I spent Tuesday with a maker of treatment couches that fits out physiotherapy clinics. Those clinics can't find enough masseurs. The customer wants a mobile massage therapy robot to sell beside its couches: a wheeled cabinet with a robotic arm that strokes a warm, vibrating head over the patient's back, and a touch screen for the nurse. It would take 300 a year.

- **Moving.** One nurse pushes it from room to room. Limits: 150 kg, doors 800 mm clear, 1,000 mm of floor length over everything that sticks out. People will rest a foot on its front; allow 400 N.
- **Reach.** It parks end-on to the couch. On a back 800 mm above the floor, the head must work pointing down up to 600 mm beyond the cabinet's front.
- **Massage.** The arm carries 5 kg, head included. The force is set from 20 to 80 N, at up to 100 mm/s. The contact face is at about 40 °C.
- **Safety.** The back must never feel more than 150 N, even if the control fails; reckon with a back that yields 5 N/mm. Patient and nurse must each be able to stop it. With the power gone, the nurse frees the patient by hand, and what still rests on the back stays under 50 N. It mustn't tip or roll off while it presses.
- **Fits.** The tool face is ISO 9409-1-50-4-M6, for other heads later. The screen mount is VESA 100, with 250 mm of height adjustment.
- **Supply.** 230 V, 1,200 W, IEC 60601-1.
- **Care.** It is wiped daily with disinfectant, and massage oil gets everywhere. The customer's technicians swap electronic units on site with hand tools.

The cost aim is €18,000 a unit, built and tested, with €100,000 for all tooling. Processes and suppliers are open.

## Design

Positions are in mm: x forward from the cabinet's middle, z up from the floor.

**1. What a back, a door and a push ask for**

- Holding 5 kg far out loads the shoulder.
- Pressing down does the opposite: the back pushes the arm up, and the cabinet wants to tip backward over its rear wheels.
- At massage speed the drives need little power. With 123 N m at the shoulder (section 3), 123 × 0.1 / 0.89 ≈ 14 W. Torque, not power, sizes the joints.

**2. The shoulder leans out at 45 degrees**

A vertical arm base on the flat top can stand no farther forward than about x = 40, z = 1,034. With an 886 mm arm, the downward head then gets about 490 mm past the front, short of 600.

I lean the base axis 45° forward out of the cabinet's upper front edge. The shoulder pivot comes to x = 229, z = 994. With links of 408 and 376 mm and 102.5 mm in the wrist, the head's axis reaches x = 1,115, which is 680 mm past the toe at x = 435.

The price is that J1 now carries weight, up to about 123 × sin 45° ≈ 87 N m.

**3. Six joints from two sizes of module**

A bought arm would save work, but I need a wire that opens the wrist's brakes past its processors. Six different joints would cost more tools. So J1 to J3 share a large module and J4 to J6 a small one: 900 of each a year.

- **Shoulder.** Arm and head need an estimated 90 N m stretched out. The other 3.4 kg of payload add 3.4 × 9.81 × 1.0 = 33, which makes 123. The motor gives 1.4 × 120 × 0.75 = 126, rated 125.
- **Wrist.** 5 kg at the face, 238 mm from J4, take 11.7 of the rated 22 N m and leave 10 for the wrist's own weight.
- **Brakes.** 2 N m × 120 = 240 N m holds the shoulder's 123.
- **Bearings.** The crossed rollers in the large gear take 258 N m of tilt.
- **Bores.** Cable tubes of 16 and 8.5 mm let power and bus run from board to board inside the arm. The large gear's 29 mm bore also passes an anvil that backs the rotor shaft while its bearings are pressed on.

Housings and elbow are cast A356, machined at the seats. The links are turned 6061 tubes. Each junction is a spigot with radial screws, a clocking pin, an O-ring and a silicone band, or at the base a collar, over the screw heads. The forearm's root carries the elbow's 200 N m peak, so its spigot is 26 mm long and bonded as well. Stress there is 200,000 / 11,300 mm³ ≈ 18 MPa before the screw holes. At their edges it is about three times that, 54 MPa; 6061-T6 endures some 95 MPa in fatigue.

**4. A head that gives way before it hurts**

A force sensor behind the head sets the 20 to 80 N. If it also guarded the patient, one fault could defeat both jobs.

So nose, face and vibration motor float on three rubber mounts, 3 × 17 = 51 N/mm along the axis. After 2 mm, at about 100 N, the motor's back opens a switch wired straight to the safety relay. The relay takes 10 ms and the brakes 30 ms, so at 100 mm/s the head travels 4 mm more: 100 + 4 × 5 = 120 N.

The same mounts keep the 60 Hz vibration out of the sensor: about 4 of its 17 N get through. A silicone sleeve closes the moving gap. The face is aluminium with a 20 W heater, a thermistor and a 50 °C fuse behind it, and an O-ring against oil.

**5. Freeing a patient without power**

Opening every brake would drop the arm. A button on the head opens only J4 to J6, from a unit with its own cells. J1 to J3 stay shut and carry the arm. The wrist's 3.5 N m over 102.5 mm leave 34 N on the back before gear friction, and one hand is meant to swing the head away.

**6. A cabinet that stays put**

- **Wheels.** Four castors would let 130 kg wander in a corridor. I use two fixed 250 mm wheels behind and two braked castors in front.
- **Ballast.** Pressing 80 N at full reach tips with 80 × (1.115 + 0.142) = 101 N m about the rear wheels. Two steel slabs, 15 kg, between the castors give back 15 × 9.81 × 0.412 = 61 N m; the rest comes from the cabinet's own weight.
- **Frame.** A 10 mm base plate and 40 × 2.5 mm square tube, welded in S235. Laser-cut plates carry the arm.

**7. Skins for a small tooling budget**

Bent sheet can't make the wheel bulges or the rounded toe. Injection tools for panels a metre high would take most of the €100,000. So the large skins are formed ABS on one-sided tools, and top and front cover come from one tool, cut apart at the arm's axis. Flat and rolled rear panels are laser-cut aluminium. Two ribs under the toe take the foot: 400 N on one of them, about 15 × 9 mm at its top, is 3 MPa, and ABS yields at some 40.

**8. The screen**

A parallelogram with 240 mm links keeps the screen upright. From 29° below level to 42° above it gives 240 × (0.485 + 0.669) = 277 mm. On a post 170 mm shorter, the lower link would meet the handle some 5° before the bottom or, with the screen's arm to the side, the cabinet's top edge, and the range would fall short of 250 mm. On this post the screen's middle travels from 1,193 to 1,470 mm above the floor. Turned so that it hangs over the cabinet's edge, the upright screen stops at 1,073 + 133 = 1,206 mm, which leaves 264 mm. A spring carries most of the weight, and friction washers hold the rest.

**9. Leads and supply**

The head's leads run outside in a 28 mm hose, which clips hold to both links, with loops at the joints; at the wrist it narrows to 16 mm. Leads in the cabinet change level in a shaft behind the shelves, sorted by combs. The therapy supply is isolated from the mains. Stop buttons on both sides and one in the patient's hand go to the safety relay.

**Making**

- Cast and machined: joint housings, elbow.
- Turned: links, flanges, rotor shafts, axles, head nose and face.
- Formed and routed ABS: side shells, covers, toe, screen back. Routed plate: bezel, toe ribs.
- Laser-cut, some bent: door, hood, shelves, frame plates.
- Moulded silicone: bands, collar, head sleeve. Moulded ABS: joint caps.
- Printed PA12: head shell, with its hollow horn for the hose.
- Bought: gears, motors, brakes, bearings, force sensor, supplies, controller, monitor, wheels.

**Assembly and service**

1. Build each joint and press its bearings against the anvil before the output flange closes the gear.
2. Weld and coat the frame; add wheels, ballast and the units on the base plate.
3. Fit hood, handle, covers, toe and screen post; slide the loaded shelves in from the side.
4. Bolt on the base joint and build the arm outward, threading the leads.
5. Add sensor, head, hose and screen.
6. Hook on the side shells, then close the door.

For service, one screw frees a side shell, which lifts 8 mm and comes off.

**Check against the brief**

- Mass: to be tested. 130 kg is a rough estimate, and the parts as drawn may come to more. Their weights have to be summed from the model; above 150 kg, the base plate, some 27 kg, must be lightened. Pushing by one nurse: to be tested.
- Door: met by the cabinet, 629 mm, or 700 with the castor pedals turned out, of the 800 clear. Folding arm and screen inside that width: to be tested.
- Length: met by the cabinet, 883 mm with the handle, under the 1,000 allowed. With arm and screen folded: to be tested.
- Foot on the front: ribs hold; the toe's skin between them to be tested.
- Reach: met, 680 mm for the 600 asked.
- 5 kg with the head: to be tested. At rest it takes an estimated 123 of 125 N m. Little is left for acceleration, so the controller moves a full load slowly at full reach. 5 kg besides the head needs 139, which the joint gives only briefly. If the arm's summed weight takes more than the estimated 90 N m, the links must get lighter or the large motor stronger.
- 20 to 80 N, 100 mm/s, 40 °C: to be tested.
- 150 N limit: missed for a control fault that speeds the arm up. The 120 N hold at 100 mm/s, but nothing apart from the control limits the speed, and above 250 mm/s the same 40 ms give more than 150 N. The switch also feels only force along the head's axis. A speed monitor with its own sensors, apart from the control, must trip the relay early enough that the head stays below 250 mm/s until the brakes hold, and contacts round the nose must trip it at a sideways push. Both settings have to be worked out, the first with the drives at peak torque, and the relay needs more inputs.
- Stops for patient and nurse: met, by a hand switch on a 3 m lead and a button on each side, all with two break contacts.
- 50 N without power: 34 N calculated with this head and without gear friction, to be tested. Back-driving J4's gear may take only (50 − 34) × 0.1025 ≈ 1.6 N m; if the gear maker's figure is higher, this head needs a spring too. Missed with a full 5 kg load: the other 3.4 kg add 33 N. A spring at J4 must carry over (34 + 33 − 50) × 0.1025 ≈ 1.7 N m, plus gear friction; J4's motor has to be checked against it.
- Tipping: to be tested, also with the 120 N after a trip, which make 151 N m. Creeping: missed. Only the castors have brakes, and pressing unloads them. The rear wheels, which pressing loads, need brakes too. Their type, their pedal and the room for both beside the wheels have to be worked out.
- Tool face and VESA 100: met, with four M6 threads on a 50 mm circle and four M4 screws 100 mm apart. Screen height: met, 277 mm where 250 are needed, or 264 with the upright screen over the cabinet's edge. Whether the robot's arm, at work and folded, keeps clear of the screen and its post, 1,377 mm high with the cap: to be tested.
- 1,200 W: to be tested. The supplies give up to 1,060 W, so at full load their losses must stay under 140 W.
- IEC 60601-1, oil and disinfectant: to be tested.
- Swapping units: met for those on the shelves: with the side shells and the rear door off, the leads unplugged and the cable comb unclipped, four screws free a shelf, which slides out sideways. The three on the base plate are screwed from below, with 137 mm of room: to be tested.
- Cost: not costed. Parts, building, testing and every tool have to be priced against the €18,000 and €100,000. Shared joint modules, one-sided forming tools and routed plates serve it.

The arm's joints have no hard stops; software limits their travel and spares the leads. A control fault could still wind these up and tear them, so the joints must get stops, or travel limits apart from the control. Neither is in the model yet, and release waits for them.

**Not yet fit to touch a back**

The changes named in the check aren't in the model that follows yet. All of them hold up its release.

design.py (build123d, millimetres) builds the pieces and their assembly, and ends with product, the parts list, where each made piece names the folder of its shop programs. Its other words: bodies: what moves as one, the first standing still; joins: how the copies of a body hold; joints: a tree, each at 0 in the pose drawn; stops: copies that meet at the end of a range; loops: pins that close a linkage; couples: gears, screws, belts and cables; springs: their two ends; cables: drawn only; order: each copy with the way it comes from, and how far; show: about six seconds of the product at work; yearly: how many are made in a year; spec: the ratings, loads, sizes and flows of such a product; drives: what moves each axis; tools: tool points with their payload. Part 1 of 5:

FILE: design.py
"""Mobile massage therapy robot: a wheeled cabinet, a leaning six-axis arm with a warm vibrating head, and a touch screen."""

import functools
import math
from types import SimpleNamespace as Sizes

from build123d import *


# ---------------------------------------------------------------- sections, holes and standard parts

UP, DOWN = (0, 0, 1), (0, 0, -1)
PITCH = {2.5: 0.45, 3: 0.5, 4: 0.7, 5: 0.8, 6: 1, 8: 1.25, 10: 1.5, 12: 1.75, 20: 1.5}  # M20 is the fine thread of conduit fittings (EN 60423)
CLEARANCE = {2.5: 2.9, 3: 3.4, 4: 4.5, 5: 5.5, 6: 6.6, 8: 9, 10: 11, 12: 13.5}
CAP_HEAD = {2.5: (4.5, 2), 3: (5.5, 2.5), 4: (7, 3), 5: (8.5, 4), 6: (10, 5), 8: (13, 6), 10: (16, 8)}  # diameter, key
FLAT_HEAD = {3: (6.72, 2), 4: (8.96, 2.5), 5: (11.2, 3)}
BUTTON_HEAD = {3: (5.7, 1.65, 2), 4: (7.6, 2.2, 2.5), 5: (9.5, 2.75, 3), 6: (10.5, 3.3, 4), 8: (14, 4.4, 5)}  # diameter, height, key
NUT = {3: (5.5, 2.4), 5: (8, 4.7), 6: (10, 5.2), 8: (13, 6.8), 12: (18, 10.8)}  # across flats, height
WASHER = {5: (5.3, 10, 1), 6: (6.4, 12, 1.6), 8: (8.4, 16, 1.6)}
STANDING = (Align.CENTER, Align.CENTER, Align.MIN)
HANGING = (Align.CENTER, Align.CENTER, Align.MAX)
POINT = 0.3  # length of a 118 degree drill point, in diameters
DOWEL_GRIP = 0.02  # an m6 dowel is pressed into a hole that is reamed so much smaller


def outline(corners, plane=Plane.XY):
    """A face through corners (u, v). A third number breaks the corner: a chamfer, or a radius if negative."""
    spots, edges = [Vector(*c[:2]) for c in corners], []
    ends = []
    for k, corner in enumerate(corners):
        here, size = spots[k], corner[2] if len(corner) > 2 else 0
        back, on = (spots[k - 1] - here).normalized(), (spots[(k + 1) % len(spots)] - here).normalized()
        cut = size if size >= 0 else -size / math.tan(math.radians(back.get_angle(on)) / 2)
        ends.append((here + back * cut, here + on * cut))
        if size:
            edges.append(Edge.make_line(*ends[-1]) if size > 0 else Edge.make_tangent_arc(ends[-1][0], -back, ends[-1][1]))
    edges += [Edge.make_line(a[1], b[0]) for a, b in zip(ends, ends[1:] + ends[:1]) if (a[1] - b[0]).length > 1e-6]
    return plane * Face(Wire.combine(edges)[0])


def section(*corners):
    """The half section of a round piece, through corners (radius, z)."""
    return outline(corners, Plane.XZ)


def polar(radius, angle, z=0):
    return Vector(radius * math.cos(math.radians(angle)), radius * math.sin(math.radians(angle)), z)


def spaced(count, first=0):
    return [first + 360 * k / count for k in range(count)]


def hole(at, along, d, depth, sink=0, ream=False, flat=False):
    """A drilled hole; depth is that of its full diameter, sink the diameter of a 90 degree countersink."""
    return Sizes(at=Vector(at), along=Vector(along).normalized(), d=d, depth=depth, sink=sink, ream=ream, flat=flat, tap=0, thread=0)


def tapped(at, along, size, thread, through=False):
    """A tapped hole, drilled three pitches deeper than its thread if it is blind."""
    core = hole(at, along, round(size - PITCH[size], 2), thread + (0 if through else 3 * PITCH[size]))
    core.tap, core.thread = size, thread
    return core


def dowel_seat(at, along, d, depth):
    return hole(at, along, round(d - DOWEL_GRIP, 2), depth, ream=True)


def drills(holes):
    """What the holes take away."""
    tools = []
    for h in holes:
        mouth = h.tap or h.d
        wall = [(h.sink / 2, -0.5), (h.sink / 2, 0), (mouth / 2, (h.sink - mouth) / 2)] if h.sink else [(mouth / 2, -0.5)]
        if h.tap:
            wall += [(h.tap / 2, h.thread)] + [(h.d / 2, h.thread)] * (h.depth > h.thread)
        wall += [(h.d / 2, h.depth)] * (h.depth > h.thread)
        wall += [(0, h.depth + (0 if h.flat or h.depth == h.thread else POINT * h.d)), (0, -0.5)]
        tools.append(Plane(h.at, z_dir=h.along).location * Solid.revolve(section(*wall), 360, Axis.Z))
    return tools


def threads(holes):
    return [{"male": False, "d": h.tap, "pitch": PITCH[h.tap], "from": list(h.at), "to": list(h.at + h.along * h.thread)} for h in holes if h.tap]


def thread(male, d, pitch, start, end):
    return {"male": male, "d": d, "pitch": pitch, "from": [0, 0, start], "to": [0, 0, end]}


def make_ring(bore, outside, low, high, edge=0):
    with BuildPart() as ring:
        revolve(section((bore / 2, low, edge), (outside / 2, low, edge), (outside / 2, high, edge), (bore / 2, high, edge)), Axis.Z)
    return ring.part


def screw_blank(corners, top, key):
    with BuildPart() as screw:
        revolve(section(*corners), Axis.Z)
        with BuildSketch(Plane.XY.offset(top)):
            RegularPolygon(key / 2, 6, major_radius=False)
        extrude(amount=-0.55 * key, mode=Mode.SUBTRACT)
    return screw.part


def make_cap_screw(d, length):
    head, key = CAP_HEAD[d]
    return screw_blank([(0, -length), (d / 2, -length), (d / 2, 0), (head / 2, 0), (head / 2, d), (0, d)], d, key)


def make_countersunk_screw(d, length):
    head, key = FLAT_HEAD[d]
    return screw_blank([(0, -length), (d / 2, -length), (d / 2, (d - head) / 2), (head / 2, 0), (0, 0)], 0, key)


def make_button_screw(d, length):
    head, height, key = BUTTON_HEAD[d]
    return screw_blank([(0, -length), (d / 2, -length), (d / 2, 0), (head / 2, 0), (head / 2, 0.15 * height), (0.42 * head, 0.55 * height), (0.65 * key, height), (0, height)], height, key)


def make_nut(d, locking=False):
    flats, height = NUT[d]
    with BuildPart() as nut:
        with BuildSketch():
            RegularPolygon(flats / 2, 6, major_radius=False)
        extrude(amount=height)
        if locking:
            Cylinder(0.46 * flats, height + 0.3 * d, align=STANDING)
        Cylinder(d / 2, 4 * d, mode=Mode.SUBTRACT)
    return nut.part


def make_washer(d):
    bore, outside, height = WASHER[d]
    return make_ring(bore, outside, 0, height)


def make_dowel(d, length):
    with BuildPart() as dowel:
        revolve(section((0, 0), (d / 2, 0, d / 10), (d / 2, length, d / 10), (0, length)), Axis.Z)
    return dowel.part


RIVET_NUT, RIVET_HEAD, RIVET_THREAD = (7, 11), 9, 4.5  # M5, countersunk: shank and length as set, head, start of the thread


def rivet_nut_seat(at, along, wall):
    return hole(at, along, RIVET_NUT[0], wall + 1, sink=RIVET_HEAD)


def make_rivet_nut(wall):
    """As set: its head lies flush in z = 0, and its shank has folded behind the wall."""
    r, long, head = RIVET_NUT[0] / 2, RIVET_NUT[1], RIVET_HEAD / 2
    with BuildPart() as nut:
        revolve(section((2.8, 0), (head, 0), (r, r - head), (r, -wall), (head, -wall, 0.3), (head, -wall - 1.2, 0.3), (r, -wall - 1.2), (r, -long, 0.3), (2.5, -long), (2.5, -RIVET_THREAD), (2.8, -RIVET_THREAD)), Axis.Z)
    return nut.part


def make_o_ring(bore, cord):
    with BuildPart() as ring:
        Torus((bore + cord) / 2, cord / 2)
    return ring.part


def make_bearing_ring(size, outer):
    """One ring of a sealed ball bearing (bore, outside, width), standing on z = 0; the seals go with the outer ring."""
    bore, outside, width = size
    land, seat = (bore + (outside - bore) * 0.36) / 2 + 0.05 * outer, (outside if outer else bore) / 2
    race = [(land, width), (land, width / 2 + 0.5), (land - 0.5, width / 2), (land, width / 2 - 0.5), (land, 0)]
    with BuildPart() as ring:
        revolve(section((seat, 0, 0.3), (seat, width, 0.3), *race), Axis.Z)
    return ring.part


SPACER_FLATS, SPACER_STUD, SPACER_SOCKET = {2.5: 4.5, 3: 5.5, 4: 7}, 6, 7


def spacer_socket(length):
    return min(SPACER_SOCKET, length - 1)


def make_spacer(d, length):
    with BuildPart() as spacer:
        with BuildSketch():
            RegularPolygon(SPACER_FLATS[d] / 2, 6, major_radius=False)
        extrude(amount=length)
        Cylinder(d / 2, SPACER_STUD, align=HANGING)
        with Locations((0, 0, length)):
            Cylinder(d / 2, spacer_socket(length), align=HANGING, mode=Mode.SUBTRACT)
    return spacer.part


# ---------------------------------------------------------------- cabinet shells (formed ABS; the inside lies on the tool)

RIM_Y = 235  # the side shells end here, and the grey cover lies between them
SIDE_WALL = 3.6
SIDE_DEPTH, FENDER_DEPTH = 39, 76  # inside, from the rim
SIDE_RIM = [(-348, 330), (-348, 520), (-348, 710), (-348, 880), (-347, 975), (-337, 1027), (-306, 1058), (-255, 1067), (-167, 1064), (-56, 1051),
            (26, 1027), (83, 988), (122, 938), (152, 876), (181, 796), (207, 688), (227, 580), (247, 448), (262, 335), (279, 250), (305, 190),
            (304, 135), (262, 103), (190, 100), (110, 101), (50, 94), (-5, 62), (-70, 22), (-160, 8), (-255, 20), (-320, 62), (-352, 125), (-353, 195), (-349, 260)]
SIDE_EDGE = [(-8, -2), (18, 5), (39, 20), (60, 37), (82, 54)]  # height over the rim, inset
SIDE_BLEND, SKIRT_Z = 10, 56
FENDER_AT, FENDER_FLAT, FENDER_FOOT = (-150, 160), 108, 196
TOE_FOOT, TOE_LEAN, TOE_GAP = (247, 108), 15, 1  # the joint between side shells and toe leans forward
VENT_TOP, VENT_FRONT, VENT_REAR, VENT_ROWS, VENT_PITCH = 378, 194, -135, 16, 13
VENT_D, VENT_EDGE_D, VENT_REACH, VENT_RISE = 6, 4, 178, 5  # the field ends so far from the fender's middle, a little way up its foot
STOP_AT, STOP_HOLE = (-260, 920), 22.5
SEAT_DEEP, SEAT_PLAY, SEAT_CORNER = 1, 0.3, 3  # routed seats locate what is glued in


def inset(points, by, pieces=9):
    """A smooth clockwise outline through points, moved inward."""
    line = Edge.make_spline([Vector(*p) for p in points], periodic=True)
    ways = [line.tangent_at(Vector(*p)) for p in points]
    moved = [Vector(x + by * way.Y, y - by * way.X) for (x, y), way in zip(points, ways)]
    moved, ways, ends = moved + moved[:1], ways + ways[:1], [round(k * len(points) / pieces) for k in range(pieces + 1)]
    return Wire([Edge.make_spline(moved[a:b + 1], [ways[a], ways[b]]) for a, b in zip(ends, ends[1:])])


def side_form(grow):
    """The solid inside a side shell, grown by a wall: a tray with a bevelled edge and a round fender."""
    sections = []
    for k, (height, by) in enumerate(SIDE_EDGE):
        (h0, b0), (h1, b1) = SIDE_EDGE[max(k - 1, 0)], SIDE_EDGE[min(k + 1, len(SIDE_EDGE) - 1)]
        lean = math.atan2(b1 - b0, h1 - h0)
        sections.append(Pos(0, 0, height + grow * math.sin(lean)) * inset(SIDE_RIM, by - grow * math.cos(lean)))
    with BuildPart() as form:
        add(Solid.make_loft(sections))
        run, rise = FENDER_FOOT - FENDER_FLAT, FENDER_DEPTH - SIDE_DEPTH
        slope = 2 * math.atan2(rise, run)
        radius = run / 2 / math.sin(slope)
        turn = (FENDER_FLAT + run / 2 + grow * math.sin(slope), SIDE_DEPTH + rise / 2 + grow * math.cos(slope))
        with BuildSketch(Plane.XZ.offset(-FENDER_AT[1]).shift_origin((*FENDER_AT, 0))):
            with BuildLine():
                Polyline((FENDER_FOOT, SIDE_DEPTH + grow), (1200, SIDE_DEPTH + grow), (1200, -10), (0, -10), (0, FENDER_DEPTH + grow), (FENDER_FLAT, FENDER_DEPTH + grow))
                RadiusArc((FENDER_FLAT, FENDER_DEPTH + grow), turn, radius + grow)
                RadiusArc(turn, (FENDER_FOOT, SIDE_DEPTH + grow), grow - radius)
            make_face()
        revolve(axis=Axis((*FENDER_AT, 0), (0, 0, 1)), mode=Mode.INTERSECT)
        bevel, face = (form.faces().filter_by(GeomType.BSPLINE, reverse=way).edges() for way in (False, True))
        fillet([edge for edge in bevel if edge in face and edge.center().Z > 0], SIDE_BLEND + grow)
    return form.part


def vent_holes():
    """The perforated field: staggered rows that run out on the fender's foot, with smaller holes at their ends."""
    holes = []
    for row in range(VENT_ROWS):
        z = VENT_TOP - row * VENT_PITCH * math.sin(math.radians(60))
        line = [x for k in range(30) if (x := VENT_FRONT - VENT_PITCH * (k + row % 2 / 2)) > VENT_REAR and math.dist((x, z), FENDER_AT) > VENT_REACH]
        holes += [(x, z, VENT_D if 1 < k < len(line) - 2 else VENT_EDGE_D) for k, x in enumerate(line)]
    return holes


def toe_joint():
    """The two ends of the line on which a side shell meets the toe."""
    lean = math.tan(math.radians(TOE_LEAN))
    return [(TOE_FOOT[0] - TOE_GAP + lean * (z - TOE_FOOT[1]), z) for z in (70, 300)]


def shell_seats():
    """The outlines of the seats of the four blocks and the foot."""
    wide, high, _ = SHELL_FOOT
    with BuildSketch(Plane.XY.offset(SIDE_DEPTH)) as seats:
        with Locations(*hook_spots()):
            Circle((BLOCK_D + SEAT_PLAY) / 2)
        with Locations((SHELL_FOOT_AT[0], DECK_TOP + high / 2)):
            RectangleRounded(wide + 2 * SEAT_CORNER, high + SEAT_PLAY, SEAT_CORNER)
    return seats.sketch


def side_shell(hand):
    """x along the cabinet, y up, z outward from the rim; hand -1 is the mirrored one."""
    seats = shell_seats()
    with BuildPart() as shell:
        add(side_form(SIDE_WALL))
        split(bisect_by=Plane.XY)
        add(side_form(0), mode=Mode.SUBTRACT)
        split(bisect_by=Plane((0, SKIRT_Z, 0), z_dir=(0, 1, 0)))
        low, high = toe_joint()
        with BuildSketch(Plane.XY.offset(-1)):
            Polygon(low, (400, low[1]), (400, high[1]), high, align=None)
        extrude(amount=FENDER_DEPTH, mode=Mode.SUBTRACT)
        with BuildSketch(Plane.XY.offset(SIDE_DEPTH - 2)):
            for d in (VENT_D, VENT_EDGE_D):
                with Locations(*[(x, z) for x, z, size in vent_holes() if size == d]):
                    Circle(d / 2)
            with Locations(STOP_AT):
                Circle(STOP_HOLE / 2)
        extrude(amount=SIDE_WALL + VENT_RISE + 4, mode=Mode.SUBTRACT)
        extrude(seats, amount=SEAT_DEEP, mode=Mode.SUBTRACT)
        if hand < 0:
            mirror(about=Plane.YZ, mode=Mode.REPLACE)
    return shell.part


def make_right_shell():
    return side_shell(1)


def make_left_shell():
    return side_shell(-1)


ARM_LEAN, ARM_SEAT = 45, (178, 0, 943)  # J1 passes through the inside of the cover here
SEAT = Plane(ARM_SEAT, x_dir=(math.cos(math.radians(ARM_LEAN)), 0, -math.sin(math.radians(ARM_LEAN))), z_dir=(math.sin(math.radians(ARM_LEAN)), 0, math.cos(math.radians(ARM_LEAN))))
COVER_WALL, COVER_HALF, COVER_FLANGE = 3.1, RIM_Y - 0.5, 216
COVER_REAR, COVER_LOW = (-282, 1060), (284, 256)
# From the rear to the toe: x, z of the crest; x, z of the edge at the side shells; half the width of the crest
COVER_ROWS = [(-320, 1060, -320, 1060, 145), (-285, 1060, -285, 1060, 145), (-255, 1060.5, -255, 1060, 145), (-190, 1065, -188, 1059, 145), (-110, 1059, -115, 1053, 140), (-30, 1046, -48, 1043, 134),
              (35, 1034, 12, 1026, 128), (82, 1023, 52, 1005, 124), (122, 999, 84, 977, 124), (178, 943, 117, 934, 126), (234, 887, 143, 883, 130),
              (266, 850, 157, 846, 134), (282, 798, 174, 796, 139), (286, 700, 198, 696, 147), (286, 590, 219, 588, 155), (286, 470, 238, 469, 161),
              (286, 350, 254, 350, 161), (286, 270, 268, 270, 161), (286, 200, 276, 200, 161)]
COVER_SHOULDER, COVER_FILLET = 42, 10  # widths of the blends at the crest and at the flange, which is flat under the washers
ARM_HOLE = 174
RIB_Y, RIB_THICK = 224, 8  # the cover's flanges lie on ribs
COVER_SCREW_Z, LUG_X = (935, 858, 580), -120
POST_X, POST_HOLE, HOSE_AT, HOSE_HOLE = -198, 38, (0, 70), 32.5
COVER_SEAM = 0.8  # top and front cover meet on the axis of J1
# The covers float 2 each way on the welded frame: M4 screws on sealing washers, in wide holes
COVER_HOLE, COVER_WASHER, COVER_WASHER_SQUEEZE = 8, (4.3, 14, 2), 0.3
SCREEN_LEAD_AT, SCREEN_LEAD_HOLE = (POST_X - 38, 0), 12  # behind the post, in the middle of the swivel's range
WINDOW_Z, SPEAKER_AT, SPEAKER_GRID, SPEAKER_PITCH, SPEAKER_HOLE = 690, (-158, 575), (5, 5), (14, 11), 4


def eased(value, width):
    """max(value, 0), with its corner blended over a width to each side."""
    return max(value, 0) if abs(value) >= width else (value + width) ** 2 / (4 * width)


@functools.cache
def cover_skin():
    """The inside of the two grey covers, in the seat's frame: a crest, two flanks and two flanges."""
    stations = [0, 45, 85, 105, 125, 145, 165, 180, 190, 196, 206, 212, 216, 220, 230, 244]
    stations = [-y for y in stations[:0:-1]] + stations
    sections = []
    for x0, z0, x1, z1, half in COVER_ROWS:
        toe = COVER_FLANGE - COVER_FILLET
        fall = [(eased(abs(y) - half, COVER_SHOULDER) - eased(abs(y) - toe, COVER_FILLET)) / (toe - half) for y in stations]
        points = [SEAT.to_local_coords(Vector(x0 + (x1 - x0) * f, y, z0 + (z1 - z0) * f)) for y, f in zip(stations, fall)]
        sections.append(Wire([Edge.make_spline(points, parameters=stations)]))
    return Shell.make_loft(sections).face()


def on_skin(skin, start, way, frame=Plane.XY):
    """The plane that touches a skin where a ray from inside meets it; z points outward."""
    ray = Axis(frame.to_local_coords(Vector(start)), frame.to_local_coords(frame.origin + Vector(way)))
    point, normal = max(skin.find_intersection_points(ray), key=lambda hit: hit[0].dot(ray.direction))
    return Plane(point, z_dir=normal if normal.dot(ray.direction) > 0 else -normal)


@functools.cache
def cover_spots():
    """Where the covers are pierced, in the seat's frame."""
    front = lambda y, z: on_skin(cover_skin(), (0, y, z), (1, 0, 0), SEAT)
    top = lambda x, y: on_skin(cover_skin(), (x, y, 900), UP, SEAT)
    flat = lambda spot: Plane(spot.origin, z_dir=(spot.z_dir.X, 0, spot.z_dir.Z))
    (columns, rows), (across, up) = SPEAKER_GRID, SPEAKER_PITCH
    return Sizes(screws=[flat(spot) for y in (-RIB_Y, RIB_Y) for spot in [*(front(y, z) for z in COVER_SCREW_Z), top(LUG_X, y)]],
                 post=top(POST_X, 0), hose=top(*HOSE_AT), lead=top(*SCREEN_LEAD_AT), window=front(0, WINDOW_Z),
                 speaker=[front(SPEAKER_AT[0] + across * (i - columns // 2), SPEAKER_AT[1] + up * (k - rows // 2)) for i in range(columns) for k in range(rows)])


def pierce(spot, wall, d, sink=0):
    return hole(spot.origin + spot.z_dir * (wall + (0 if sink else 0.5)), -spot.z_dir, d, wall + 2, sink=sink)


def cover_screws(way):
    """way is -1 for the top cover and 1 for the front cover."""
    return [spot for spot in cover_spots().screws if spot.origin.X * way > 0]


def cover_holes(way):
    spots = cover_spots()
    top = [(spots.lead, SCREEN_LEAD_HOLE), (spots.hose, HOSE_HOLE), (spots.post, POST_HOLE)]
    front = [(spots.window, STOP_HOLE)] + [(spot, SPEAKER_HOLE) for spot in spots.speaker]
    return [pierce(spot, COVER_WALL, d) for spot, d in [(spot, COVER_HOLE) for spot in cover_screws(way)] + (front if way > 0 else top)]


def grey_cover(way, end):
    """From the seam to an end (x, z)."""
    seam, far, skin = way * COVER_SEAM / 2, SEAT.to_local_coords(Vector(end[0], 0, end[1])).X, cover_skin()
    with BuildPart() as cover:
        thicken(skin, amount=COVER_WALL, normal_override=(0, 0, 1))
        with Locations(((seam + far) / 2, 0, 0)):
            Box(abs(far - seam), 2 * COVER_HALF, 1200, mode=Mode.INTERSECT)
        Cylinder(ARM_HOLE / 2, 80, mode=Mode.SUBTRACT)
        add(drills(cover_holes(way)), mode=Mode.SUBTRACT)
    return cover.part


def make_top_cover():
    return grey_cover(-1, COVER_REAR)


def make_front_cover():
    return grey_cover(1, COVER_LOW)


WINDOW_D, DISH_D, DISH_FLOOR, DISH_HIGH, DISH_GLUE = 46, 66, 1.5, 5, 0.1


def make_window_dish():
    """The pale dish round the window in the front."""
    # It lies on the cover, and isn't sunk into it
    r = DISH_D / 2
    with BuildPart() as dish:
        revolve(section((STOP_HOLE / 2, 0), (r, 0), (r, DISH_HIGH, -2), (r - 3, DISH_HIGH), (WINDOW_D / 2 + 0.5, DISH_FLOOR), (STOP_HOLE / 2, DISH_FLOOR)), Axis.Z)
    return dish.part


TOE_WALL, TOE_CENTRE, SHELL_SINK = 3.2, 225, FLAT_HEAD[4][0] + 0.4
# z, reach, half width: an upright band, a sloping flank and a crown, with a blended crease between each and the next
TOE_ROWS = [(95, 208, 278), (109, 207, 277.2), (123, 206, 276.4), (136, 205, 275.6), (147, 203.2, 274.7), (160, 199, 272.5), (174, 194, 269.7), (188, 189, 266.9),
            (200, 185, 264.5), (211, 179, 261), (220, 169, 255), (234, 150, 242.5), (248, 129, 228), (264, 99, 200), (274, 67, 169), (278, 40, 140)]
TOE_FULL = 2.9


def toe_outlines():
    sections = []
    for z, reach, half in TOE_ROWS:
        turns = [math.radians(a) for a in range(-100, 101, 10)]
        radii = [(abs(math.cos(t)) ** TOE_FULL + abs(math.sin(t)) ** TOE_FULL) ** (-1 / TOE_FULL) for t in turns]
        sections.append(Wire([Edge.make_spline([Vector(TOE_CENTRE + reach * r * math.cos(t), half * r * math.sin(t), z) for t, r in zip(turns, radii)], parameters=turns)]))
    return sections


@functools.cache
def toe_skin():
    """The inside of the toe, lofted through level outlines."""
    return Shell.make_loft(toe_outlines()).face()


TOE_SCREW_X, DECK_Z, DECK_THICK = 348, 137.5, 10  # the toe is screwed to the edge of the base plate


@functools.cache
def toe_spots():
    return [on_skin(toe_skin(), (TOE_SCREW_X, 0, DECK_Z + DECK_THICK / 2), (0, side, 0)) for side in (-1, 1)]


def toe_holes():
    return [pierce(spot, TOE_WALL, CLEARANCE[4], SHELL_SINK) for spot in toe_spots()]


def make_toe():
    skin = toe_skin()
    with BuildPart() as toe:
        thicken(skin, amount=TOE_WALL, normal_override=(1, 0, 1))
        split(bisect_by=Plane.XY.offset(TOE_FOOT[1]))
        split(bisect_by=Plane((TOE_FOOT[0], 0, TOE_FOOT[1]), z_dir=(math.cos(math.radians(TOE_LEAN)), 0, -math.sin(math.radians(TOE_LEAN)))))
        add(drills(toe_holes()), mode=Mode.SUBTRACT)
    return toe.part


# Two ribs, glued into the toe, stand on the base plate and carry a foot
TOE_RIB_Y, TOE_RIB_THICK, TOE_RIB_DEEP, TOE_RIB_ROWS, TOE_RIB_SCREWS, TOE_GLUE = 80, 15, 76, (0, 10, 40, 56, 63, 70, 78, 96), (-22, -56), 0.2
DECK_TOP = DECK_Z + DECK_THICK


def toe_rib_frame(side):
    """On the base plate, square to the toe's wall: x points out through the wall, and y up."""
    spot = on_skin(toe_skin(), (TOE_CENTRE, side * TOE_RIB_Y, DECK_TOP), (1, 0, 0))
    out = Vector(spot.z_dir.X, spot.z_dir.Y, 0)
    return Plane(spot.origin, x_dir=out, z_dir=out.cross(Vector(UP)))


def toe_rib_holes():
    return [tapped((x, 0, 0), (0, 1, 0), 5, 17) for x in TOE_RIB_SCREWS]


def make_toe_rib():
    frame = toe_rib_frame(1)
    reach = lambda high, across: frame.to_local_coords(on_skin(toe_skin(), frame.from_local_coords((-100, high, across)), frame.x_dir).origin).X
    wall = [(min(reach(high, side * TOE_RIB_THICK / 2) for side in (-1, 1)) - TOE_GLUE, high) for high in TOE_RIB_ROWS]
    with BuildPart() as rib:
        with BuildSketch():
            with BuildLine():
                ThreePointArc(*wall[3:6])
                Polyline(*wall[5:], (-TOE_RIB_DEEP, wall[-1][1]), (-TOE_RIB_DEEP, 0), *wall[:4])
            make_face()
        extrude(amount=TOE_RIB_THICK / 2, both=True)
        add(drills(toe_rib_holes()), mode=Mode.SUBTRACT)
    return rib.part


# ---------------------------------------------------------------- joint modules
# z runs along the joint from the junction (0) to the cap

LARGE = Sizes(
    name="Large", drum=120, wall=4.5, front=5, rear=122, top=150, axis=64, neck=76.5, neck_d=108, neck_room=92,
    rear_bore=100, rear_ring=10, cap_circle=110, cap_edge=11,
    spigot=96, spigot_long=14, cup=80, cup_floor=0, shoulder=104, web=82, band=13.5, radial=(5, 12), radial_count=8, radial_at=6.6, key=(4, 10), slide_ring=116,
    gear=110, gear_body=86, gear_bore=29, gear_face=10, gear_flange=(12, 30), gear_rear=53, bulkhead=38, gear_circle=102, gear_screw=(4, 25), gear_count=12,
    out_d=84, out_deep=16, out_pilot=36, out_circle=56, out_screw=(8, 20), out_dowel=(5, 12), flexspline=63, cam_long=13,
    tube=20, tube_bore=16, tube_thread=22, bore=22, nose=26, cam_flange=(56, 4), cam_circle=50, cam_screw=(3, 10), collar=44,
    front_bearing=(40, 52, 7), front_at=62, shaft_ring=(37.5, 1.75, 3.2), rotor_seat=38, rear_bearing=(35, 47, 7), rear_at=110, tube_bearing=(20, 27, 4), clip=(28.4, 1.2, 2.2), shaft_end=124,
    seat=98, seat_rear=67, seat_room=58, seat_circle=76, seat_screw=(4, 16), seat_grip=8,
    brake_long=16, brake_circle=65, brake_screw=(3, 20),
    stator=76, stack=(89, 105), winding=4, rotor=46, case=82, case_rear=120, case_circle=90, case_screw=(4, 12), case_flange=5, lead_slot=20,
    output_ring=(20, 34, 32), motor_ring=(41, 56, 64), board=104, board_hole=19, board_screw=3, stage=(40, 8, 33.5), lane=45.5,
    size=25, ratio=120, tilting=258, watts=450, torque=(1.4, 3), brake_torque=2, rated=125, peak=200, speed=150, grams=(800, 650, 150, 400, 80, 330, 40))
SMALL = Sizes(
    name="Small", drum=86, wall=4, front=4, rear=97, top=127, axis=47, neck=55.5, neck_d=72, neck_room=59,
    rear_bore=71, rear_ring=10, cap_circle=78, cap_edge=8,
    spigot=63, spigot_long=10, cup=52, cup_floor=-1, shoulder=69, web=60, band=9.5, radial=(3, 8), radial_count=6, radial_at=4.8, key=(3, 8), slide_ring=82,
    gear=79, gear_body=63, gear_bore=19, gear_face=8, gear_flange=(10, 17), gear_rear=42, bulkhead=26, gear_circle=71, gear_screw=(4, 16), gear_count=6,
    out_d=52, out_deep=13, out_pilot=22, out_circle=36, out_screw=(5, 16), out_dowel=(3, 10), flexspline=44, cam_long=10,
    tube=10, tube_bore=8.5, tube_thread=12, bore=12, nose=16, cam_flange=(38, 3), cam_circle=32, cam_screw=(2.5, 8), collar=27,
    front_bearing=(25, 32, 4), front_at=50, shaft_ring=(23.9, 1.2, 1.7), rotor_seat=23, rear_bearing=(20, 27, 4), rear_at=91, tube_bearing=(10, 15, 4), clip=(15.7, 1, 1.4), shaft_end=102,
    seat=70, seat_rear=52.5, seat_room=40, seat_circle=54, seat_screw=(3, 12), seat_grip=6.5,
    brake_long=14, brake_circle=45, brake_screw=(2.5, 16),
    stator=52, stack=(71, 87), winding=3, rotor=31, case=57, case_rear=98, case_circle=63, case_screw=(3, 10), case_flange=4, lead_slot=14,
    output_ring=(16, 29, 32), motor_ring=(30, 43, 32), board=75, board_hole=12, board_screw=2.5, stage=(27, 5, 25), lane=32,
    size=17, ratio=100, tilting=64, watts=120, torque=(0.38, 0.7), brake_torque=0.5, rated=22, peak=34, speed=180, grams=(290, 240, 70, 190, 50, 130, 15))
# shaft_ring, clip: groove, thickness, wall. Encoder rings: inside, outside, pole pairs. stage: length, width and radius of the row of power transistors
# gear_bore: through the output of a hollow gear of size 25 or 17. It passes the anvil on which the rotor shaft's nose stands while its bearings are pressed
# Both motors run to 3000 rpm. rated stays under motor torque x ratio x 0.75, and under what the gear bears on average (140 and 39 N m)
# The forearm's root carries the elbow's 200 N m: its spigot is long, and bonded as well as screwed (3 MPa in the glue)
ROOT = Sizes(name="Root", neck_d=SMALL.neck_d, neck_room=SMALL.neck_room, spigot=SMALL.spigot, spigot_long=26, band=25.5, radial=(4, 8), radial_count=6, radial_at=12, key=SMALL.key)
BLEND = 3  # between drum and neck
SLIP = 0.04  # clearance of spigots and pilots, on the diameter
GRIP = 0.012  # interference of a bearing ring that turns with the rotor; the bearings have C3 clearance to take it
BOND = 0.04  # glue gap, on the diameter
CORD, CORD_SEAT = 1.5, 2.1  # the O-ring lies in the mouth's chamfer
BAND_THICK, BAND_GRIP, SUNK = 1, 0.45, 0.1  # a band is moulded smaller than its seat
PILOT = 2.5
KEY_LAP, KEY_PLAY = 1.2, 0.06  # a pin in each socket clocks its spigot, by a notch that reaches past the pin's middle
CAP_WALL, CAP_DRAFT, CAP_FOOT, CAP_NOTCH = 2.5, 4, 3, 6.4
CAP_ANGLES, SPACER_ANGLES = spaced(3, 60), spaced(4, 20)
BRAKE_ANGLES, CASE_ANGLES, SEAT_ANGLES, CAM_ANGLES = spaced(3, 45), spaced(4, 45), spaced(4), spaced(4)
OUT_ANGLES, DOWEL_ANGLE, MOTOR_LEAD_ANGLE, BRAKE_LEAD_ANGLE, STAGE_ANGLE = spaced(6), 30, 168, 184, 65
RIM_HIGH, BOARD_SPACER, BOARD_THICK, BOARD_NOTCH, PAD_SQUEEZE = 5, 5, 1.6, 13, 0.3
RING_RISE, RING_PLAY, TUBE_PITCH, TUBE_MOUTH = 4.7, 0.1, 1, 0.4  # the encoder rings run 0.4 under their chips


def neck_frame(j):
    """The junction at the neck's end: z points out of the neck."""
    return Pos(j.neck, 0, j.axis) * Rot(0, 90, 0)


def radial_angles(j):
    return spaced(j.radial_count, 180 / j.radial_count)


def socket_holes(j, frame=Location()):
    """Countersunk holes round a socket whose mouth is z = 0 of the frame."""
    plane, size = Plane(frame), j.radial[0]
    outside = j.neck_d / 2 - BAND_THICK
    spots = [(plane.from_local_coords(polar(outside, a, -j.radial_at)), plane.from_local_coords(polar(0, a, -j.radial_at))) for a in radial_angles(j)]
    return [hole(at, middle - at, CLEARANCE[size], outside - j.spigot / 2 + 0.5, sink=FLAT_HEAD[size][0] + 2 * SUNK) for at, middle in spots]


def key_depth(j):
    return j.spigot_long - j.key[0] / 2 - KEY_LAP


def key_hole(j, frame=Location()):
    """The seat of the pin that clocks a spigot; it lies under the band."""
    plane, outside = Plane(frame), j.neck_d / 2 - BAND_THICK
    return dowel_seat(plane.from_local_coords((outside, 0, -key_depth(j))), -plane.x_dir, j.key[0], outside - j.spigot / 2 + 1)


def key_notch(j, frame=Location()):
    """The notch in the tip of a spigot whose shoulder is z = 0 of the frame."""
    with BuildPart() as notch:
        with BuildSketch(Plane.YZ):
            SlotCenterPoint((0, -j.spigot_long), (0, 0.3 - key_depth(j)), j.key[0] + KEY_PLAY)
        extrude(amount=j.spigot)
    return frame * notch.part


def spigot_holes(j, z, bore):
    return [tapped(polar(j.spigot / 2, a, z), polar(-1, a), j.radial[0], (j.spigot - bore) / 2 + 0.5, through=True) for a in radial_angles(j)]


def socket_cuts(j, frame):
    """The machined bore of a socket with its O-ring chamfer, and the recess for the band."""
    r, deep = j.spigot / 2, j.spigot_long + 1
    bore = section((0, 1), (r + CORD_SEAT, 1), (r + CORD_SEAT, 0), (r, -CORD_SEAT), (r, -deep), (0, -deep))
    recess = section((j.neck_d / 2 - BAND_THICK, 1), (j.neck_d / 2 + 4, 1), (j.neck_d / 2 + 4, -j.band), (j.neck_d / 2 - BAND_THICK, -j.band))
    return [frame * Solid.revolve(face, 360, Axis.Z) for face in (bore, recess)]


def housing_body(j, drum, neck):
    """Drum and neck from their half sections, blended."""
    with BuildPart() as body:
        revolve(section(*drum), Axis.Z)
        add(neck_frame(j) * Rot(0, 0, 90) * Solid.revolve(section(*neck), 360, Axis.Z))
        saddle = [e for e in body.edges() if e.geom_type == GeomType.BSPLINE]
        fillet(saddle, BLEND)
    return body.part


def housing_room(j, stock=0, past=1):
    """The cored inside, with stock on the three bores, running past both ends of the drum and the end of the neck."""
    inside, ring = j.drum / 2 - j.wall, j.rear - j.rear_ring
    front, pilot, rear = (j.gear + 1) / 2 - stock, j.gear_body / 2 - stock, j.rear_bore / 2 - stock
    with BuildPart() as branch:
        add(neck_frame(j) * Pos(0, 0, past) * Rot(0, 0, 90) * Solid.make_cylinder(j.neck_room / 2, j.neck + past - 10, Plane.XY.offset(-(j.neck + past - 10))))
        Cylinder(j.drum / 2 - 1.5, j.bulkhead + 1, align=STANDING, mode=Mode.SUBTRACT)
    with BuildPart() as room:
        revolve(section((0, j.front - past), (front, j.front - past), (front, j.gear_flange[1] - stock, -stock), (pilot, j.gear_flange[1] - stock), (pilot, j.bulkhead),
                        (inside, j.bulkhead, -BLEND), (inside, ring, -BLEND), (rear, ring), (rear, j.rear + past), (0, j.rear + past)), Axis.Z)
        add(branch.part)
    return room.part


def gear_holes(j):
    size, seat = j.gear_screw[0], j.gear_flange[1]
    return [tapped(polar(j.gear_circle / 2, a, seat), UP, size, j.bulkhead - seat + 1, through=True) for a in spaced(j.gear_count, 180 / j.gear_count)]


def cap_holes(j):
    return [tapped(polar(j.cap_circle / 2, a, j.rear), DOWN, 3, 6.5) for a in CAP_ANGLES]


def housing(j):
    r = j.drum / 2
    drum = [(0, j.front), (r, j.front, 1), (r, j.rear), (0, j.rear)]
    neck = [(0, 10 - j.neck), (j.neck_d / 2, 10 - j.neck), (j.neck_d / 2, 0), (0, 0)]
    with BuildPart() as part:
        add(housing_body(j, drum, neck))
        add(housing_room(j), mode=Mode.SUBTRACT)
        add(socket_cuts(j, neck_frame(j)), mode=Mode.SUBTRACT)
        seat, pilot = j.gear_flange[1], j.gear_body / 2
        revolve(section((0, seat), (pilot + 0.5, seat), (pilot - 0.5, seat + 1), (0, seat + 1)), Axis.Z, mode=Mode.SUBTRACT)
        add(drills(gear_holes(j) + cap_holes(j) + socket_holes(j, neck_frame(j)) + [key_hole(j, neck_frame(j))]), mode=Mode.SUBTRACT)
    return part.part


def make_large_housing():
    return housing(LARGE)


def make_small_housing():
    return housing(SMALL)


def cap_form(j, wall=0):
    """The outside of a cap, or with a wall its inside; the rim is z = 0. Three notches lead down to the screws."""
    high, lean = j.top - j.rear - wall, math.tan(math.radians(CAP_DRAFT))
    r, low = j.drum / 2 - wall, -1 if wall else 0
    with BuildPart() as form:
        revolve(section((0, low), (r - low * lean, low), (r - high * lean, high, wall - j.cap_edge), (0, high)), Axis.Z)
        with BuildSketch(Plane.XY.offset(low - 1 if wall else CAP_FOOT)):
            with PolarLocations(j.cap_circle / 2 + 10, len(CAP_ANGLES), CAP_ANGLES[0]):
                SlotCenterToCenter(20, CAP_NOTCH + 1.4 * wall)
        extrude(amount=high + 5, taper=-1.5, mode=Mode.SUBTRACT)
    return form.part


def cap(j):
    with BuildPart() as part:
        add(cap_form(j))
        add(cap_form(j, CAP_WALL), mode=Mode.SUBTRACT)
        with PolarLocations(j.cap_circle / 2, len(CAP_ANGLES), CAP_ANGLES[0]):
            Cylinder(CLEARANCE[3] / 2, CAP_FOOT, align=STANDING, mode=Mode.SUBTRACT)
    return part.part


def make_large_cap():
    return cap(LARGE)


def make_small_cap():
    return cap(SMALL)


def flange_holes(j):
    size, (dowel, long) = j.out_screw[0], j.out_dowel
    bolts = [hole(polar(j.out_circle / 2, a, j.gear_face), DOWN, CLEARANCE[size], j.gear_face - j.cup_floor) for a in OUT_ANGLES]
    return bolts + [dowel_seat(polar(j.out_circle / 2, DOWEL_ANGLE, j.gear_face), DOWN, dowel, j.gear_face - j.cup_floor)]


def output_flange(j):
    spigot, step, pilot = (j.spigot - SLIP) / 2, j.front - 1, (j.out_pilot - SLIP) / 2
    with BuildPart() as part:
        revolve(section((j.tube_thread / 2, j.cup_floor), (j.cup / 2, j.cup_floor, -1), (j.cup / 2, -j.spigot_long, 0.5), (spigot, -j.spigot_long, 0.8), (spigot, 0),
                        (j.shoulder / 2, 0, 0.3), (j.shoulder / 2, step, 0.3), (j.web / 2, step, -1), (j.web / 2, j.gear_face, 0.5), (pilot, j.gear_face),
                        (pilot, j.gear_face + PILOT, 0.5), (j.tube_thread / 2, j.gear_face + PILOT)), Axis.Z)
        add(drills(flange_holes(j) + spigot_holes(j, -j.radial_at, j.cup)), mode=Mode.SUBTRACT)
        add(key_notch(j), mode=Mode.SUBTRACT)
    return part.part


def make_large_output_flange():
    return output_flange(LARGE)


def make_small_output_flange():
    return output_flange(SMALL)


TUBE_COLLAR, TUBE_RELIEF = 4, 2


def tube_thread_span(j):
    return j.cup_floor + TUBE_RELIEF, j.gear_face + 1


def cable_tube(j):
    """Screwed into the output flange; it carries the output's angle to the board."""
    (start, end), top, low = tube_thread_span(j), j.shaft_end + RING_RISE, j.cup_floor - TUBE_COLLAR
    r, big = j.tube / 2 - BOND / 2, j.tube_thread / 2
    with BuildPart() as part:
        revolve(section((j.tube_bore / 2, low, TUBE_MOUTH), (big + 2, low, 0.5), (big + 2, j.cup_floor), (big - 0.75, j.cup_floor), (big - 0.75, start), (big, start),
                        (big, end, 0.6), (r, end), (r, top, 0.15), (j.tube_bore / 2, top, TUBE_MOUTH)), Axis.Z)
        with Locations(*[(0, side * (big + 6), low - 1) for side in (1, -1)]):  # spanner flats
            Box(40, 10, TUBE_COLLAR + 2, align=STANDING, mode=Mode.SUBTRACT)
    return part.part


def make_large_cable_tube():
    return cable_tube(LARGE)


def make_small_cable_tube():
    return cable_tube(SMALL)


def tube_bearing_at(j):
    return j.shaft_end - 3 - j.tube_bearing[2]


def cam_holes(j):
    return [hole(polar(j.cam_circle / 2, a, j.gear_rear), UP, CLEARANCE[j.cam_screw[0]], j.cam_flange[1]) for a in CAM_ANGLES]


def shaft_ring_at(j):
    return j.front_at + j.front_bearing[2]


def flats_span(j):
    return shaft_ring_at(j) + j.shaft_ring[1] + RING_PLAY, j.stack[0] - 2


def rotor_shaft(j):
    """Hollow; its flange is the seat of the gear's cam. The front bearing locates it, between a collar and a retaining ring."""
    flange, thick = j.cam_flange
    front, rear = (j.front_bearing[0] + GRIP) / 2, (j.rear_bearing[0] + GRIP) / 2
    hub, rotor, ring = (j.front_bearing[0] - BOND) / 2, (j.rotor_seat - BOND) / 2, (j.rear_bearing[0] - 0.5 - BOND) / 2
    (hub_from, rotor_from), ring_from = flats_span(j), j.rear_at + j.rear_bearing[2] + 1
    nose, seat, (groove, clip, _) = j.gear_rear - 3, (j.tube_bearing[1] - GRIP) / 2, j.clip
    clip_at, neck = j.shaft_end - 3, j.shaft_ring[0] / 2
    with BuildPart() as part:
        revolve(section((j.bore / 2, nose), ((j.nose - SLIP) / 2, nose, 0.5), ((j.nose - SLIP) / 2, j.gear_rear), (flange / 2, j.gear_rear, 0.3), (flange / 2, j.gear_rear + thick, 0.3),
                        (j.collar / 2, j.gear_rear + thick), (j.collar / 2, j.front_at), (front, j.front_at), (front, shaft_ring_at(j)), (neck, shaft_ring_at(j)), (neck, hub_from), (hub, hub_from),
                        (hub, rotor_from, 0.3), (rotor, rotor_from), (rotor, j.rear_at, 0.3), (rear, j.rear_at), (rear, ring_from - 1), (ring, ring_from), (ring, j.shaft_end, 0.3),
                        (seat, j.shaft_end, 0.3), (seat, clip_at + clip + RING_PLAY), (groove / 2, clip_at + clip + RING_PLAY), (groove / 2, clip_at), (seat, clip_at),
                        (seat, tube_bearing_at(j)), (j.bore / 2, tube_bearing_at(j))), Axis.Z)
        with Locations((0, j.rotor_seat / 2 + 5, hub_from)):  # the flat that drives the brake's hub
            Box(40, 10, rotor_from - hub_from, align=STANDING, mode=Mode.SUBTRACT)
        add(drills(cam_holes(j)), mode=Mode.SUBTRACT)
    return part.part


def make_large_rotor_shaft():
    return rotor_shaft(LARGE)


def make_small_rotor_shaft():
    return rotor_shaft(SMALL)


def seat_holes(j):
    size, deep = j.seat_screw[0], j.seat_rear - j.gear_rear
    holes = [hole(polar(j.seat_circle / 2, a, j.seat_rear), DOWN, CLEARANCE[size], deep) for a in SEAT_ANGLES]
    holes += [hole(polar(j.seat_circle / 2, a, j.seat_rear), DOWN, CAP_HEAD[size][0] + 1, deep - j.seat_grip, flat=True) for a in SEAT_ANGLES]
    holes += [tapped(polar(j.brake_circle / 2, a, j.seat_rear), DOWN, j.brake_screw[0], deep, through=True) for a in BRAKE_ANGLES]
    return holes + [tapped(polar(j.case_circle / 2, a, j.seat_rear), DOWN, j.case_screw[0], j.case_screw[1] - j.case_flange + 1) for a in CASE_ANGLES]


def brake_seat(j):
    skirt, bearing, lip = (j.gear_body + SLIP) / 2, j.front_bearing[1] / 2, j.front_bearing[1] / 2 - 1.2
    with BuildPart() as part:
        revolve(section((skirt, j.gear_rear - PILOT, 0.5), (j.seat / 2, j.gear_rear - PILOT, 0.5), (j.seat / 2, j.seat_rear, 0.3), (bearing, j.seat_rear, 0.3), (bearing, j.front_at),
                        (lip, j.front_at), (lip, j.front_at - 1.5), (j.seat_room / 2, j.front_at - 1.5), (j.seat_room / 2, j.gear_rear, 0.3), (skirt, j.gear_rear)), Axis.Z)
        add(drills(seat_holes(j)), mode=Mode.SUBTRACT)
    return part.part


def make_large_brake_seat():
    return brake_seat(LARGE)


def make_small_brake_seat():
    return brake_seat(SMALL)


def rim_top(j):
    return j.case_rear + RIM_HIGH


def rim_bore(j):
    return j.motor_ring[1] + 2


def board_spots(j, z=0):
    return [polar((rim_bore(j) + j.case) / 4, a, z) for a in SPACER_ANGLES]


def case_holes(j):
    holes = [hole(polar(j.case_circle / 2, a, j.seat_rear), UP, CLEARANCE[j.case_screw[0]], j.case_flange) for a in CASE_ANGLES]
    return holes + [tapped(at, DOWN, j.board_screw, SPACER_STUD + 1) for at in board_spots(j, rim_top(j))]


LEAD_SLOT = Rot(0, 0, (MOTOR_LEAD_ANGLE + BRAKE_LEAD_ANGLE) / 2)


def stator_housing(j):
    """Its rear rim takes the heat of the drive board. The leads of stator and brake slide into a slot that is open to its mouth."""
    bore, bearing, rim = (j.stator + BOND) / 2, j.rear_bearing[1] / 2, rim_bore(j) / 2
    lip_at, step = j.rear_at + j.rear_bearing[2] + 0.6, j.seat_rear + j.case_flange
    with BuildPart() as part:
        revolve(section((bore, j.seat_rear, 0.5), (j.seat / 2, j.seat_rear, 0.3), (j.seat / 2, step, 0.3), (j.case / 2, step), (j.case / 2, rim_top(j), 0.3), (rim, rim_top(j), 0.3), (rim, j.case_rear),
                        (bearing - 1.5, j.case_rear), (bearing - 1.5, lip_at), (bearing, lip_at), (bearing, j.rear_at, 0.3), (bore - 1.2, j.rear_at), (bore - 1.2, j.stack[1]), (bore, j.stack[1])), Axis.Z)
        with Locations(LEAD_SLOT * Pos(0, 0, j.stack[0])):
            Box(j.seat, j.lead_slot, j.stack[0], align=(Align.MIN, Align.CENTER, Align.MAX), mode=Mode.SUBTRACT)
        add(drills(case_holes(j)), mode=Mode.SUBTRACT)
    return part.part


def make_large_stator_housing():
    return stator_housing(LARGE)


def make_small_stator_housing():
    return stator_housing(SMALL)


def slide_ring(j):
    bore, outside, high = j.shoulder / 2 + 0.15, j.slide_ring / 2, j.front - 0.3
    with BuildPart() as ring:
        revolve(section((bore, 0), (outside, 0), (outside, high, 0.4), (bore, high, 0.4)), Axis.Z)
    return ring.part


def make_large_slide_ring():
    return slide_ring(LARGE)


def make_small_slide_ring():
    return slide_ring(SMALL)


def band(j):
    return make_ring(j.neck_d - 2 * (BAND_THICK + BAND_GRIP), j.neck_d, -j.band, 0)


def make_large_band():
    return band(LARGE)


def make_small_band():
    return band(SMALL)


def make_root_band():
    return band(ROOT)


def board_top(j):
    return rim_top(j) + BOARD_SPACER + BOARD_THICK


def drive_board(j):
    """Two flats let the leads up from the neck and from the motor; notches pass the cap's bosses."""
    with BuildPart() as board:
        with BuildSketch():
            Circle(j.board / 2)
            Rectangle(j.case, j.board + 2, mode=Mode.INTERSECT)
            Circle(j.board_hole / 2, mode=Mode.SUBTRACT)
            with PolarLocations(j.cap_circle / 2, len(CAP_ANGLES), CAP_ANGLES[0]):
                Circle(BOARD_NOTCH / 2, mode=Mode.SUBTRACT)
            with Locations(*board_spots(j)):
                Circle(j.board_screw / 2 + 0.1, mode=Mode.SUBTRACT)
            with Locations(*[p.mouth * Pos(PEG_INSIDE, p.kind.cores[k]) for p in ports(j).values() if p.kind in (WRIST_PLUG, WRIST_MOTOR_PLUG) for k in (0, -1)]):
                Circle(PEG_D / 2, mode=Mode.SUBTRACT)
        extrude(amount=BOARD_THICK)
    return board.part


def make_large_drive_board():
    return drive_board(LARGE)


def make_small_drive_board():
    return drive_board(SMALL)

# Bought parts of a module


def gear_ring_holes(j):
    low, high = j.gear_flange
    bolts = [hole(h.at - Vector(0, 0, high - low), UP, CLEARANCE[j.gear_screw[0]], high - low) for h in gear_holes(j)]
    return bolts + [tapped(polar(j.seat_circle / 2, a, j.gear_rear), DOWN, j.seat_screw[0], j.seat_screw[1] - j.seat_grip + 2) for a in SEAT_ANGLES]


def make_gear_ring(j):
    """Circular spline, with the outer ring of the crossed roller bearing."""
    (low, high), body, race = j.gear_flange, (j.gear_body - SLIP / 2) / 2, j.gear_face + j.out_deep + 0.5
    with BuildPart() as part:
        revolve(section((j.out_d / 2 + 0.1, low), (j.gear / 2, low, 0.3), (j.gear / 2, high, 0.5), (body, high), (body, j.gear_rear, 0.5), (j.flexspline / 2 + 0.1, j.gear_rear),
                        (j.flexspline / 2 + 0.1, race), (j.out_d / 2 + 0.1, race)), Axis.Z)
        add(drills(gear_ring_holes(j)), mode=Mode.SUBTRACT)
    return part.part


def flexspline_holes(j):
    (size, long), (dowel, pin) = j.out_screw, j.out_dowel
    bolts = [tapped(polar(j.out_circle / 2, a, j.gear_face), UP, size, j.out_deep - 3, through=True) for a in OUT_ANGLES]
    return bolts + [hole(polar(j.out_circle / 2, DOWEL_ANGLE, j.gear_face), UP, dowel + SLIP, pin / 2 + 1)]


def make_flexspline(j):
    """The cup, with the inner ring of the crossed roller bearing."""
    floor, recess, bore = j.gear_face + j.out_deep, j.gear_face + PILOT + 0.5, j.gear_bore / 2
    with BuildPart() as part:
        revolve(section((j.out_pilot / 2, j.gear_face, 0.4), (j.out_d / 2, j.gear_face, 0.3), (j.out_d / 2, floor), (j.flexspline / 2, floor), (j.flexspline / 2, j.gear_rear - 1),
                        (j.flexspline / 2 - 0.6, j.gear_rear - 1), (j.flexspline / 2 - 0.6, floor), (bore, floor), (bore, recess), (j.out_pilot / 2, recess)), Axis.Z)
        add(drills(flexspline_holes(j)), mode=Mode.SUBTRACT)
    return part.part


def cam_threads(j):
    return [tapped(polar(j.cam_circle / 2, a, j.gear_rear), DOWN, j.cam_screw[0], j.cam_long - 2, through=True) for a in CAM_ANGLES]


def make_wave_generator(j):
    with BuildPart() as part:
        add(make_ring(j.nose, j.flexspline - 1.4, j.gear_rear - j.cam_long, j.gear_rear, 0.4))
        add(drills(cam_threads(j)), mode=Mode.SUBTRACT)
    return part.part


def brake_disc(j):
    """Diameter, lower and upper face of the friction disc."""
    return j.brake_circle - 8, j.seat_rear + 5, j.seat_rear + 7.5


def make_brake(j):
    """Coil, springs and plates. It centres on the front bearing and clamps its outer ring."""
    (disc, low, high), ring_top, top = brake_disc(j), j.front_at + j.front_bearing[2], j.seat_rear + j.brake_long
    bore, outer, size = j.front_bearing[1] / 2 - 1.2, (j.front_bearing[1] + SLIP) / 2, j.brake_screw[0]
    with BuildPart() as part:
        revolve(section((outer, j.seat_rear), (j.stator / 2, j.seat_rear), (j.stator / 2, top, 0.5), (bore, top), (bore, high + 0.15), (disc / 2 + 0.5, high + 0.15),
                        (disc / 2 + 0.5, low - 0.15), (bore, low - 0.15), (bore, ring_top), (outer, ring_top)), Axis.Z)
        with Locations(*[polar(j.brake_circle / 2, a, top) for a in BRAKE_ANGLES]):
            CounterBoreHole(CLEARANCE[size] / 2, CAP_HEAD[size][0] / 2 + 0.25, 3)
    return part.part


def make_brake_hub(j):
    (disc, low, high), foot, top, r = brake_disc(j), flats_span(j)[0], j.seat_rear + j.brake_long, j.front_bearing[1] / 2 - 1.7
    with BuildPart() as part:
        revolve(section((0, foot), (r, foot), (r, low), (disc / 2, low), (disc / 2, high), (r, high), (r, top), (0, top)), Axis.Z)
        with BuildSketch():
            Circle(j.front_bearing[0] / 2)
            split(bisect_by=Plane.XZ.offset(-(j.rotor_seat + BOND) / 2))
        extrude(amount=top, mode=Mode.SUBTRACT)
    return part.part


def make_stator(j):
    (low, high), bore, r = j.stack, j.rotor / 2 + 0.5, j.stator / 2
    with BuildPart() as part:
        revolve(section((bore, low), (bore + 1, low), (bore + 1, low - j.winding, 1), (r - 2, low - j.winding, 1), (r - 2, low), (r, low), (r, high), (r - 2, high),
                        (r - 2, high + j.winding, 1), (bore + 1, high + j.winding, 1), (bore + 1, high), (bore, high)), Axis.Z)
    return part.part


def make_rotor(j):
    return make_ring(j.rotor_seat, j.rotor, j.stack[0] - 2, j.stack[1] + 2, 0.3)


def make_wave_washer(j):
    """It presses on the outer ring of the rear bearing."""
    # Its waves, squeezed from 1.5 to 0.6, are a flat ring that reaches 0.2 into the bearing
    top = j.rear_at + j.rear_bearing[2]
    return make_ring(j.rear_bearing[1] - 3, j.rear_bearing[1] - 0.4, top - 0.2, top + 0.6)


def spiral_ring(bore, wall, z, thick):
    # Its two turns are drawn as one, with a gap between its ends
    with BuildPart() as ring:
        add(make_ring(bore, bore + 2 * wall, z, z + thick))
        with Locations((bore / 2, 0, z)):
            Box(4 * wall, wall, 4 * thick, mode=Mode.SUBTRACT)
    return ring.part


def make_circlip(j):
    """A spiral ring without lugs: it leaves room for the cable tube and the output ring's hub."""
    groove, thick, wall = j.clip
    return spiral_ring(groove - 2 * wall, wall, j.shaft_end - 3, thick)


def make_shaft_ring(j):
    """A spiral ring behind the front bearing: it takes the thrust of the wave washer and of the gear's cam."""
    groove, thick, wall = j.shaft_ring
    return spiral_ring(groove, wall, shaft_ring_at(j), thick)


def make_motor_ring(j):
    """Two multipole tracks on a carrier, which stops on the end of the rotor shaft."""
    (inside, outside, _), bore, end = j.motor_ring, j.rear_bearing[0] / 2 - 0.25, j.shaft_end
    with BuildPart() as part:
        revolve(section((bore, end - 3, 0.3), (outside / 2, end - 3), (outside / 2, end + RING_RISE), (inside / 2, end + RING_RISE), (inside / 2, end + 0.8),
                        (bore - 0.8, end + 0.8), (bore - 0.8, end), (bore, end)), Axis.Z)
    return part.part


def make_output_ring(j):
    """Two multipole tracks on a carrier, whose hub stops on the inner ring of the tube's bearing."""
    bore, hub, end = j.tube / 2, j.clip[0] / 2 - j.clip[2] - 0.6, j.shaft_end
    with BuildPart() as part:
        revolve(section((bore, end - 3, 0.2), (hub - 0.2, end - 3), (hub - 0.2, end - 2), (hub, end - 1), (hub, end + 1.4), (j.output_ring[1] / 2, end + 1.4), (j.output_ring[1] / 2, end + RING_RISE), (bore, end + RING_RISE)), Axis.Z)
    return part.part


def make_gap_pad(j):
    """It lies between the power transistors and the rim of the stator housing."""
    with BuildPart() as pad:
        Box(j.stage[1], j.stage[0], BOARD_SPACER + PAD_SQUEEZE, align=STANDING)
    return pad.part


# Side-entry plugs. size: what stands out of the socket, with its crimps or sleeved solder cups; axis: of the cores, over the board
POWER_PLUG = Sizes(name="Power plug", sold_as="plug XT30U-F, 15 A", size=(10, 10.2, 5.2), axis=2.6, cores=(-2.5, 2.5), lead=3.4, finish="yellow plastic")
MOTOR_PLUG = Sizes(name="Motor plug", sold_as="plug MR30-FB, 15 A", size=(10, 12, 5.2), axis=2.6, cores=(-3.5, 0, 3.5), lead=2.2, finish="yellow plastic")
WRIST_PLUG = Sizes(name="Wrist power plug", sold_as="crimp plug Nano-Fit 105307, 2 ways, 8 A", size=(8, 5.4, 5.8), axis=2.2, cores=(-1.25, 1.25), lead=1.6, finish="black plastic")
WRIST_MOTOR_PLUG = Sizes(name="Wrist motor plug", sold_as="crimp plug Nano-Fit 105307, 3 ways, 8 A", size=(8, 7.9, 5.8), axis=2.2, cores=(-2.5, 0, 2.5), lead=1.3, finish="black plastic")
BUS_PLUG = Sizes(name="Bus plug", sold_as="crimp plug JST GH, 4 ways", size=(3, 6.25, 4.15), axis=2.1, cores=(0,), lead=3, finish="white plastic")
WRIST_BUS_PLUG = Sizes(**{**vars(BUS_PLUG), "lead": 2.2})
THERAPY_PLUG = Sizes(name="Therapy plug", sold_as="crimp plug JST PH, 4 ways, 2 A", size=(3, 9.8, 5.2), axis=2.7, cores=(0,), lead=5, finish="white plastic")
PAIR_PLUG = Sizes(name="Pair plug", sold_as="crimp plug JST GH, 2 ways", size=(3, 3.75, 4.15), axis=2.1, cores=(0,), lead=2, finish="white plastic")
PEG_D, PEG_INSIDE = 1.7, 3.2  # the two pegs of a Nano-Fit socket, from its mouth
CORE_D, CORE_PITCH = 1, 1.25  # single cores in a JST GH plug
BEND_RADIUS = 3.05  # of a lead, in diameters


def make_plug(kind):
    """The socket's mouth is x = 0, and the board's top z = 0; the bevels key it."""
    # Its nose, which lies in the socket, is left out
    long, wide, high = kind.size
    with BuildPart() as plug:
        extrude(outline([(-wide / 2, 0), (wide / 2, 0, high / 4), (wide / 2, high, high / 4), (-wide / 2, high)], Plane.YZ), amount=long, dir=(-1, 0, 0))
    return plug.part


def port(kind, rise, heading, run=0):
    """A socket on a board: its lead rises at a point, bends once, and runs level along a heading into the plug."""
    foot = Pos(rise) * Rot(0, 0, heading)
    return Sizes(kind=kind, foot=foot, heading=heading, mouth=foot * Pos(BEND_RADIUS * kind.lead + run + kind.size[0], 0, 0))


def ports(j):
    """The sockets stand so far out that their pins clear the encoder rings."""
    power, motor, bus = (POWER_PLUG, MOTOR_PLUG, BUS_PLUG) if j is LARGE else (WRIST_PLUG, WRIST_MOTOR_PLUG, WRIST_BUS_PLUG)
    both = {"outer power": port(power, polar(j.lane, -5), 240), "outer bus": port(bus, polar(j.lane, 5), 188),
            "central power": port(power, polar(j.tube_bore / 8, 168), 258, 7.5), "central bus": port(bus, polar(j.tube_bore / 3.4, 348), 318, 1),
            "motor": port(motor, polar(j.lane, MOTOR_LEAD_ANGLE), 45), "brake": port(PAIR_PLUG, polar(j.lane, BRAKE_LEAD_ANGLE), 10)}
    return {**both, "wrists": port(WRIST_PLUG, polar(j.tube_bore / 8, 132), 222, 15)} if j is LARGE else both


# ---------------------------------------------------------------- links of the arm

BASE_TO_SHOULDER, UPPER_ARM, FOREARM, ELBOW_OFFSET, WRIST_TO_FLANGE = 122, 408, 376, 121.5, 94
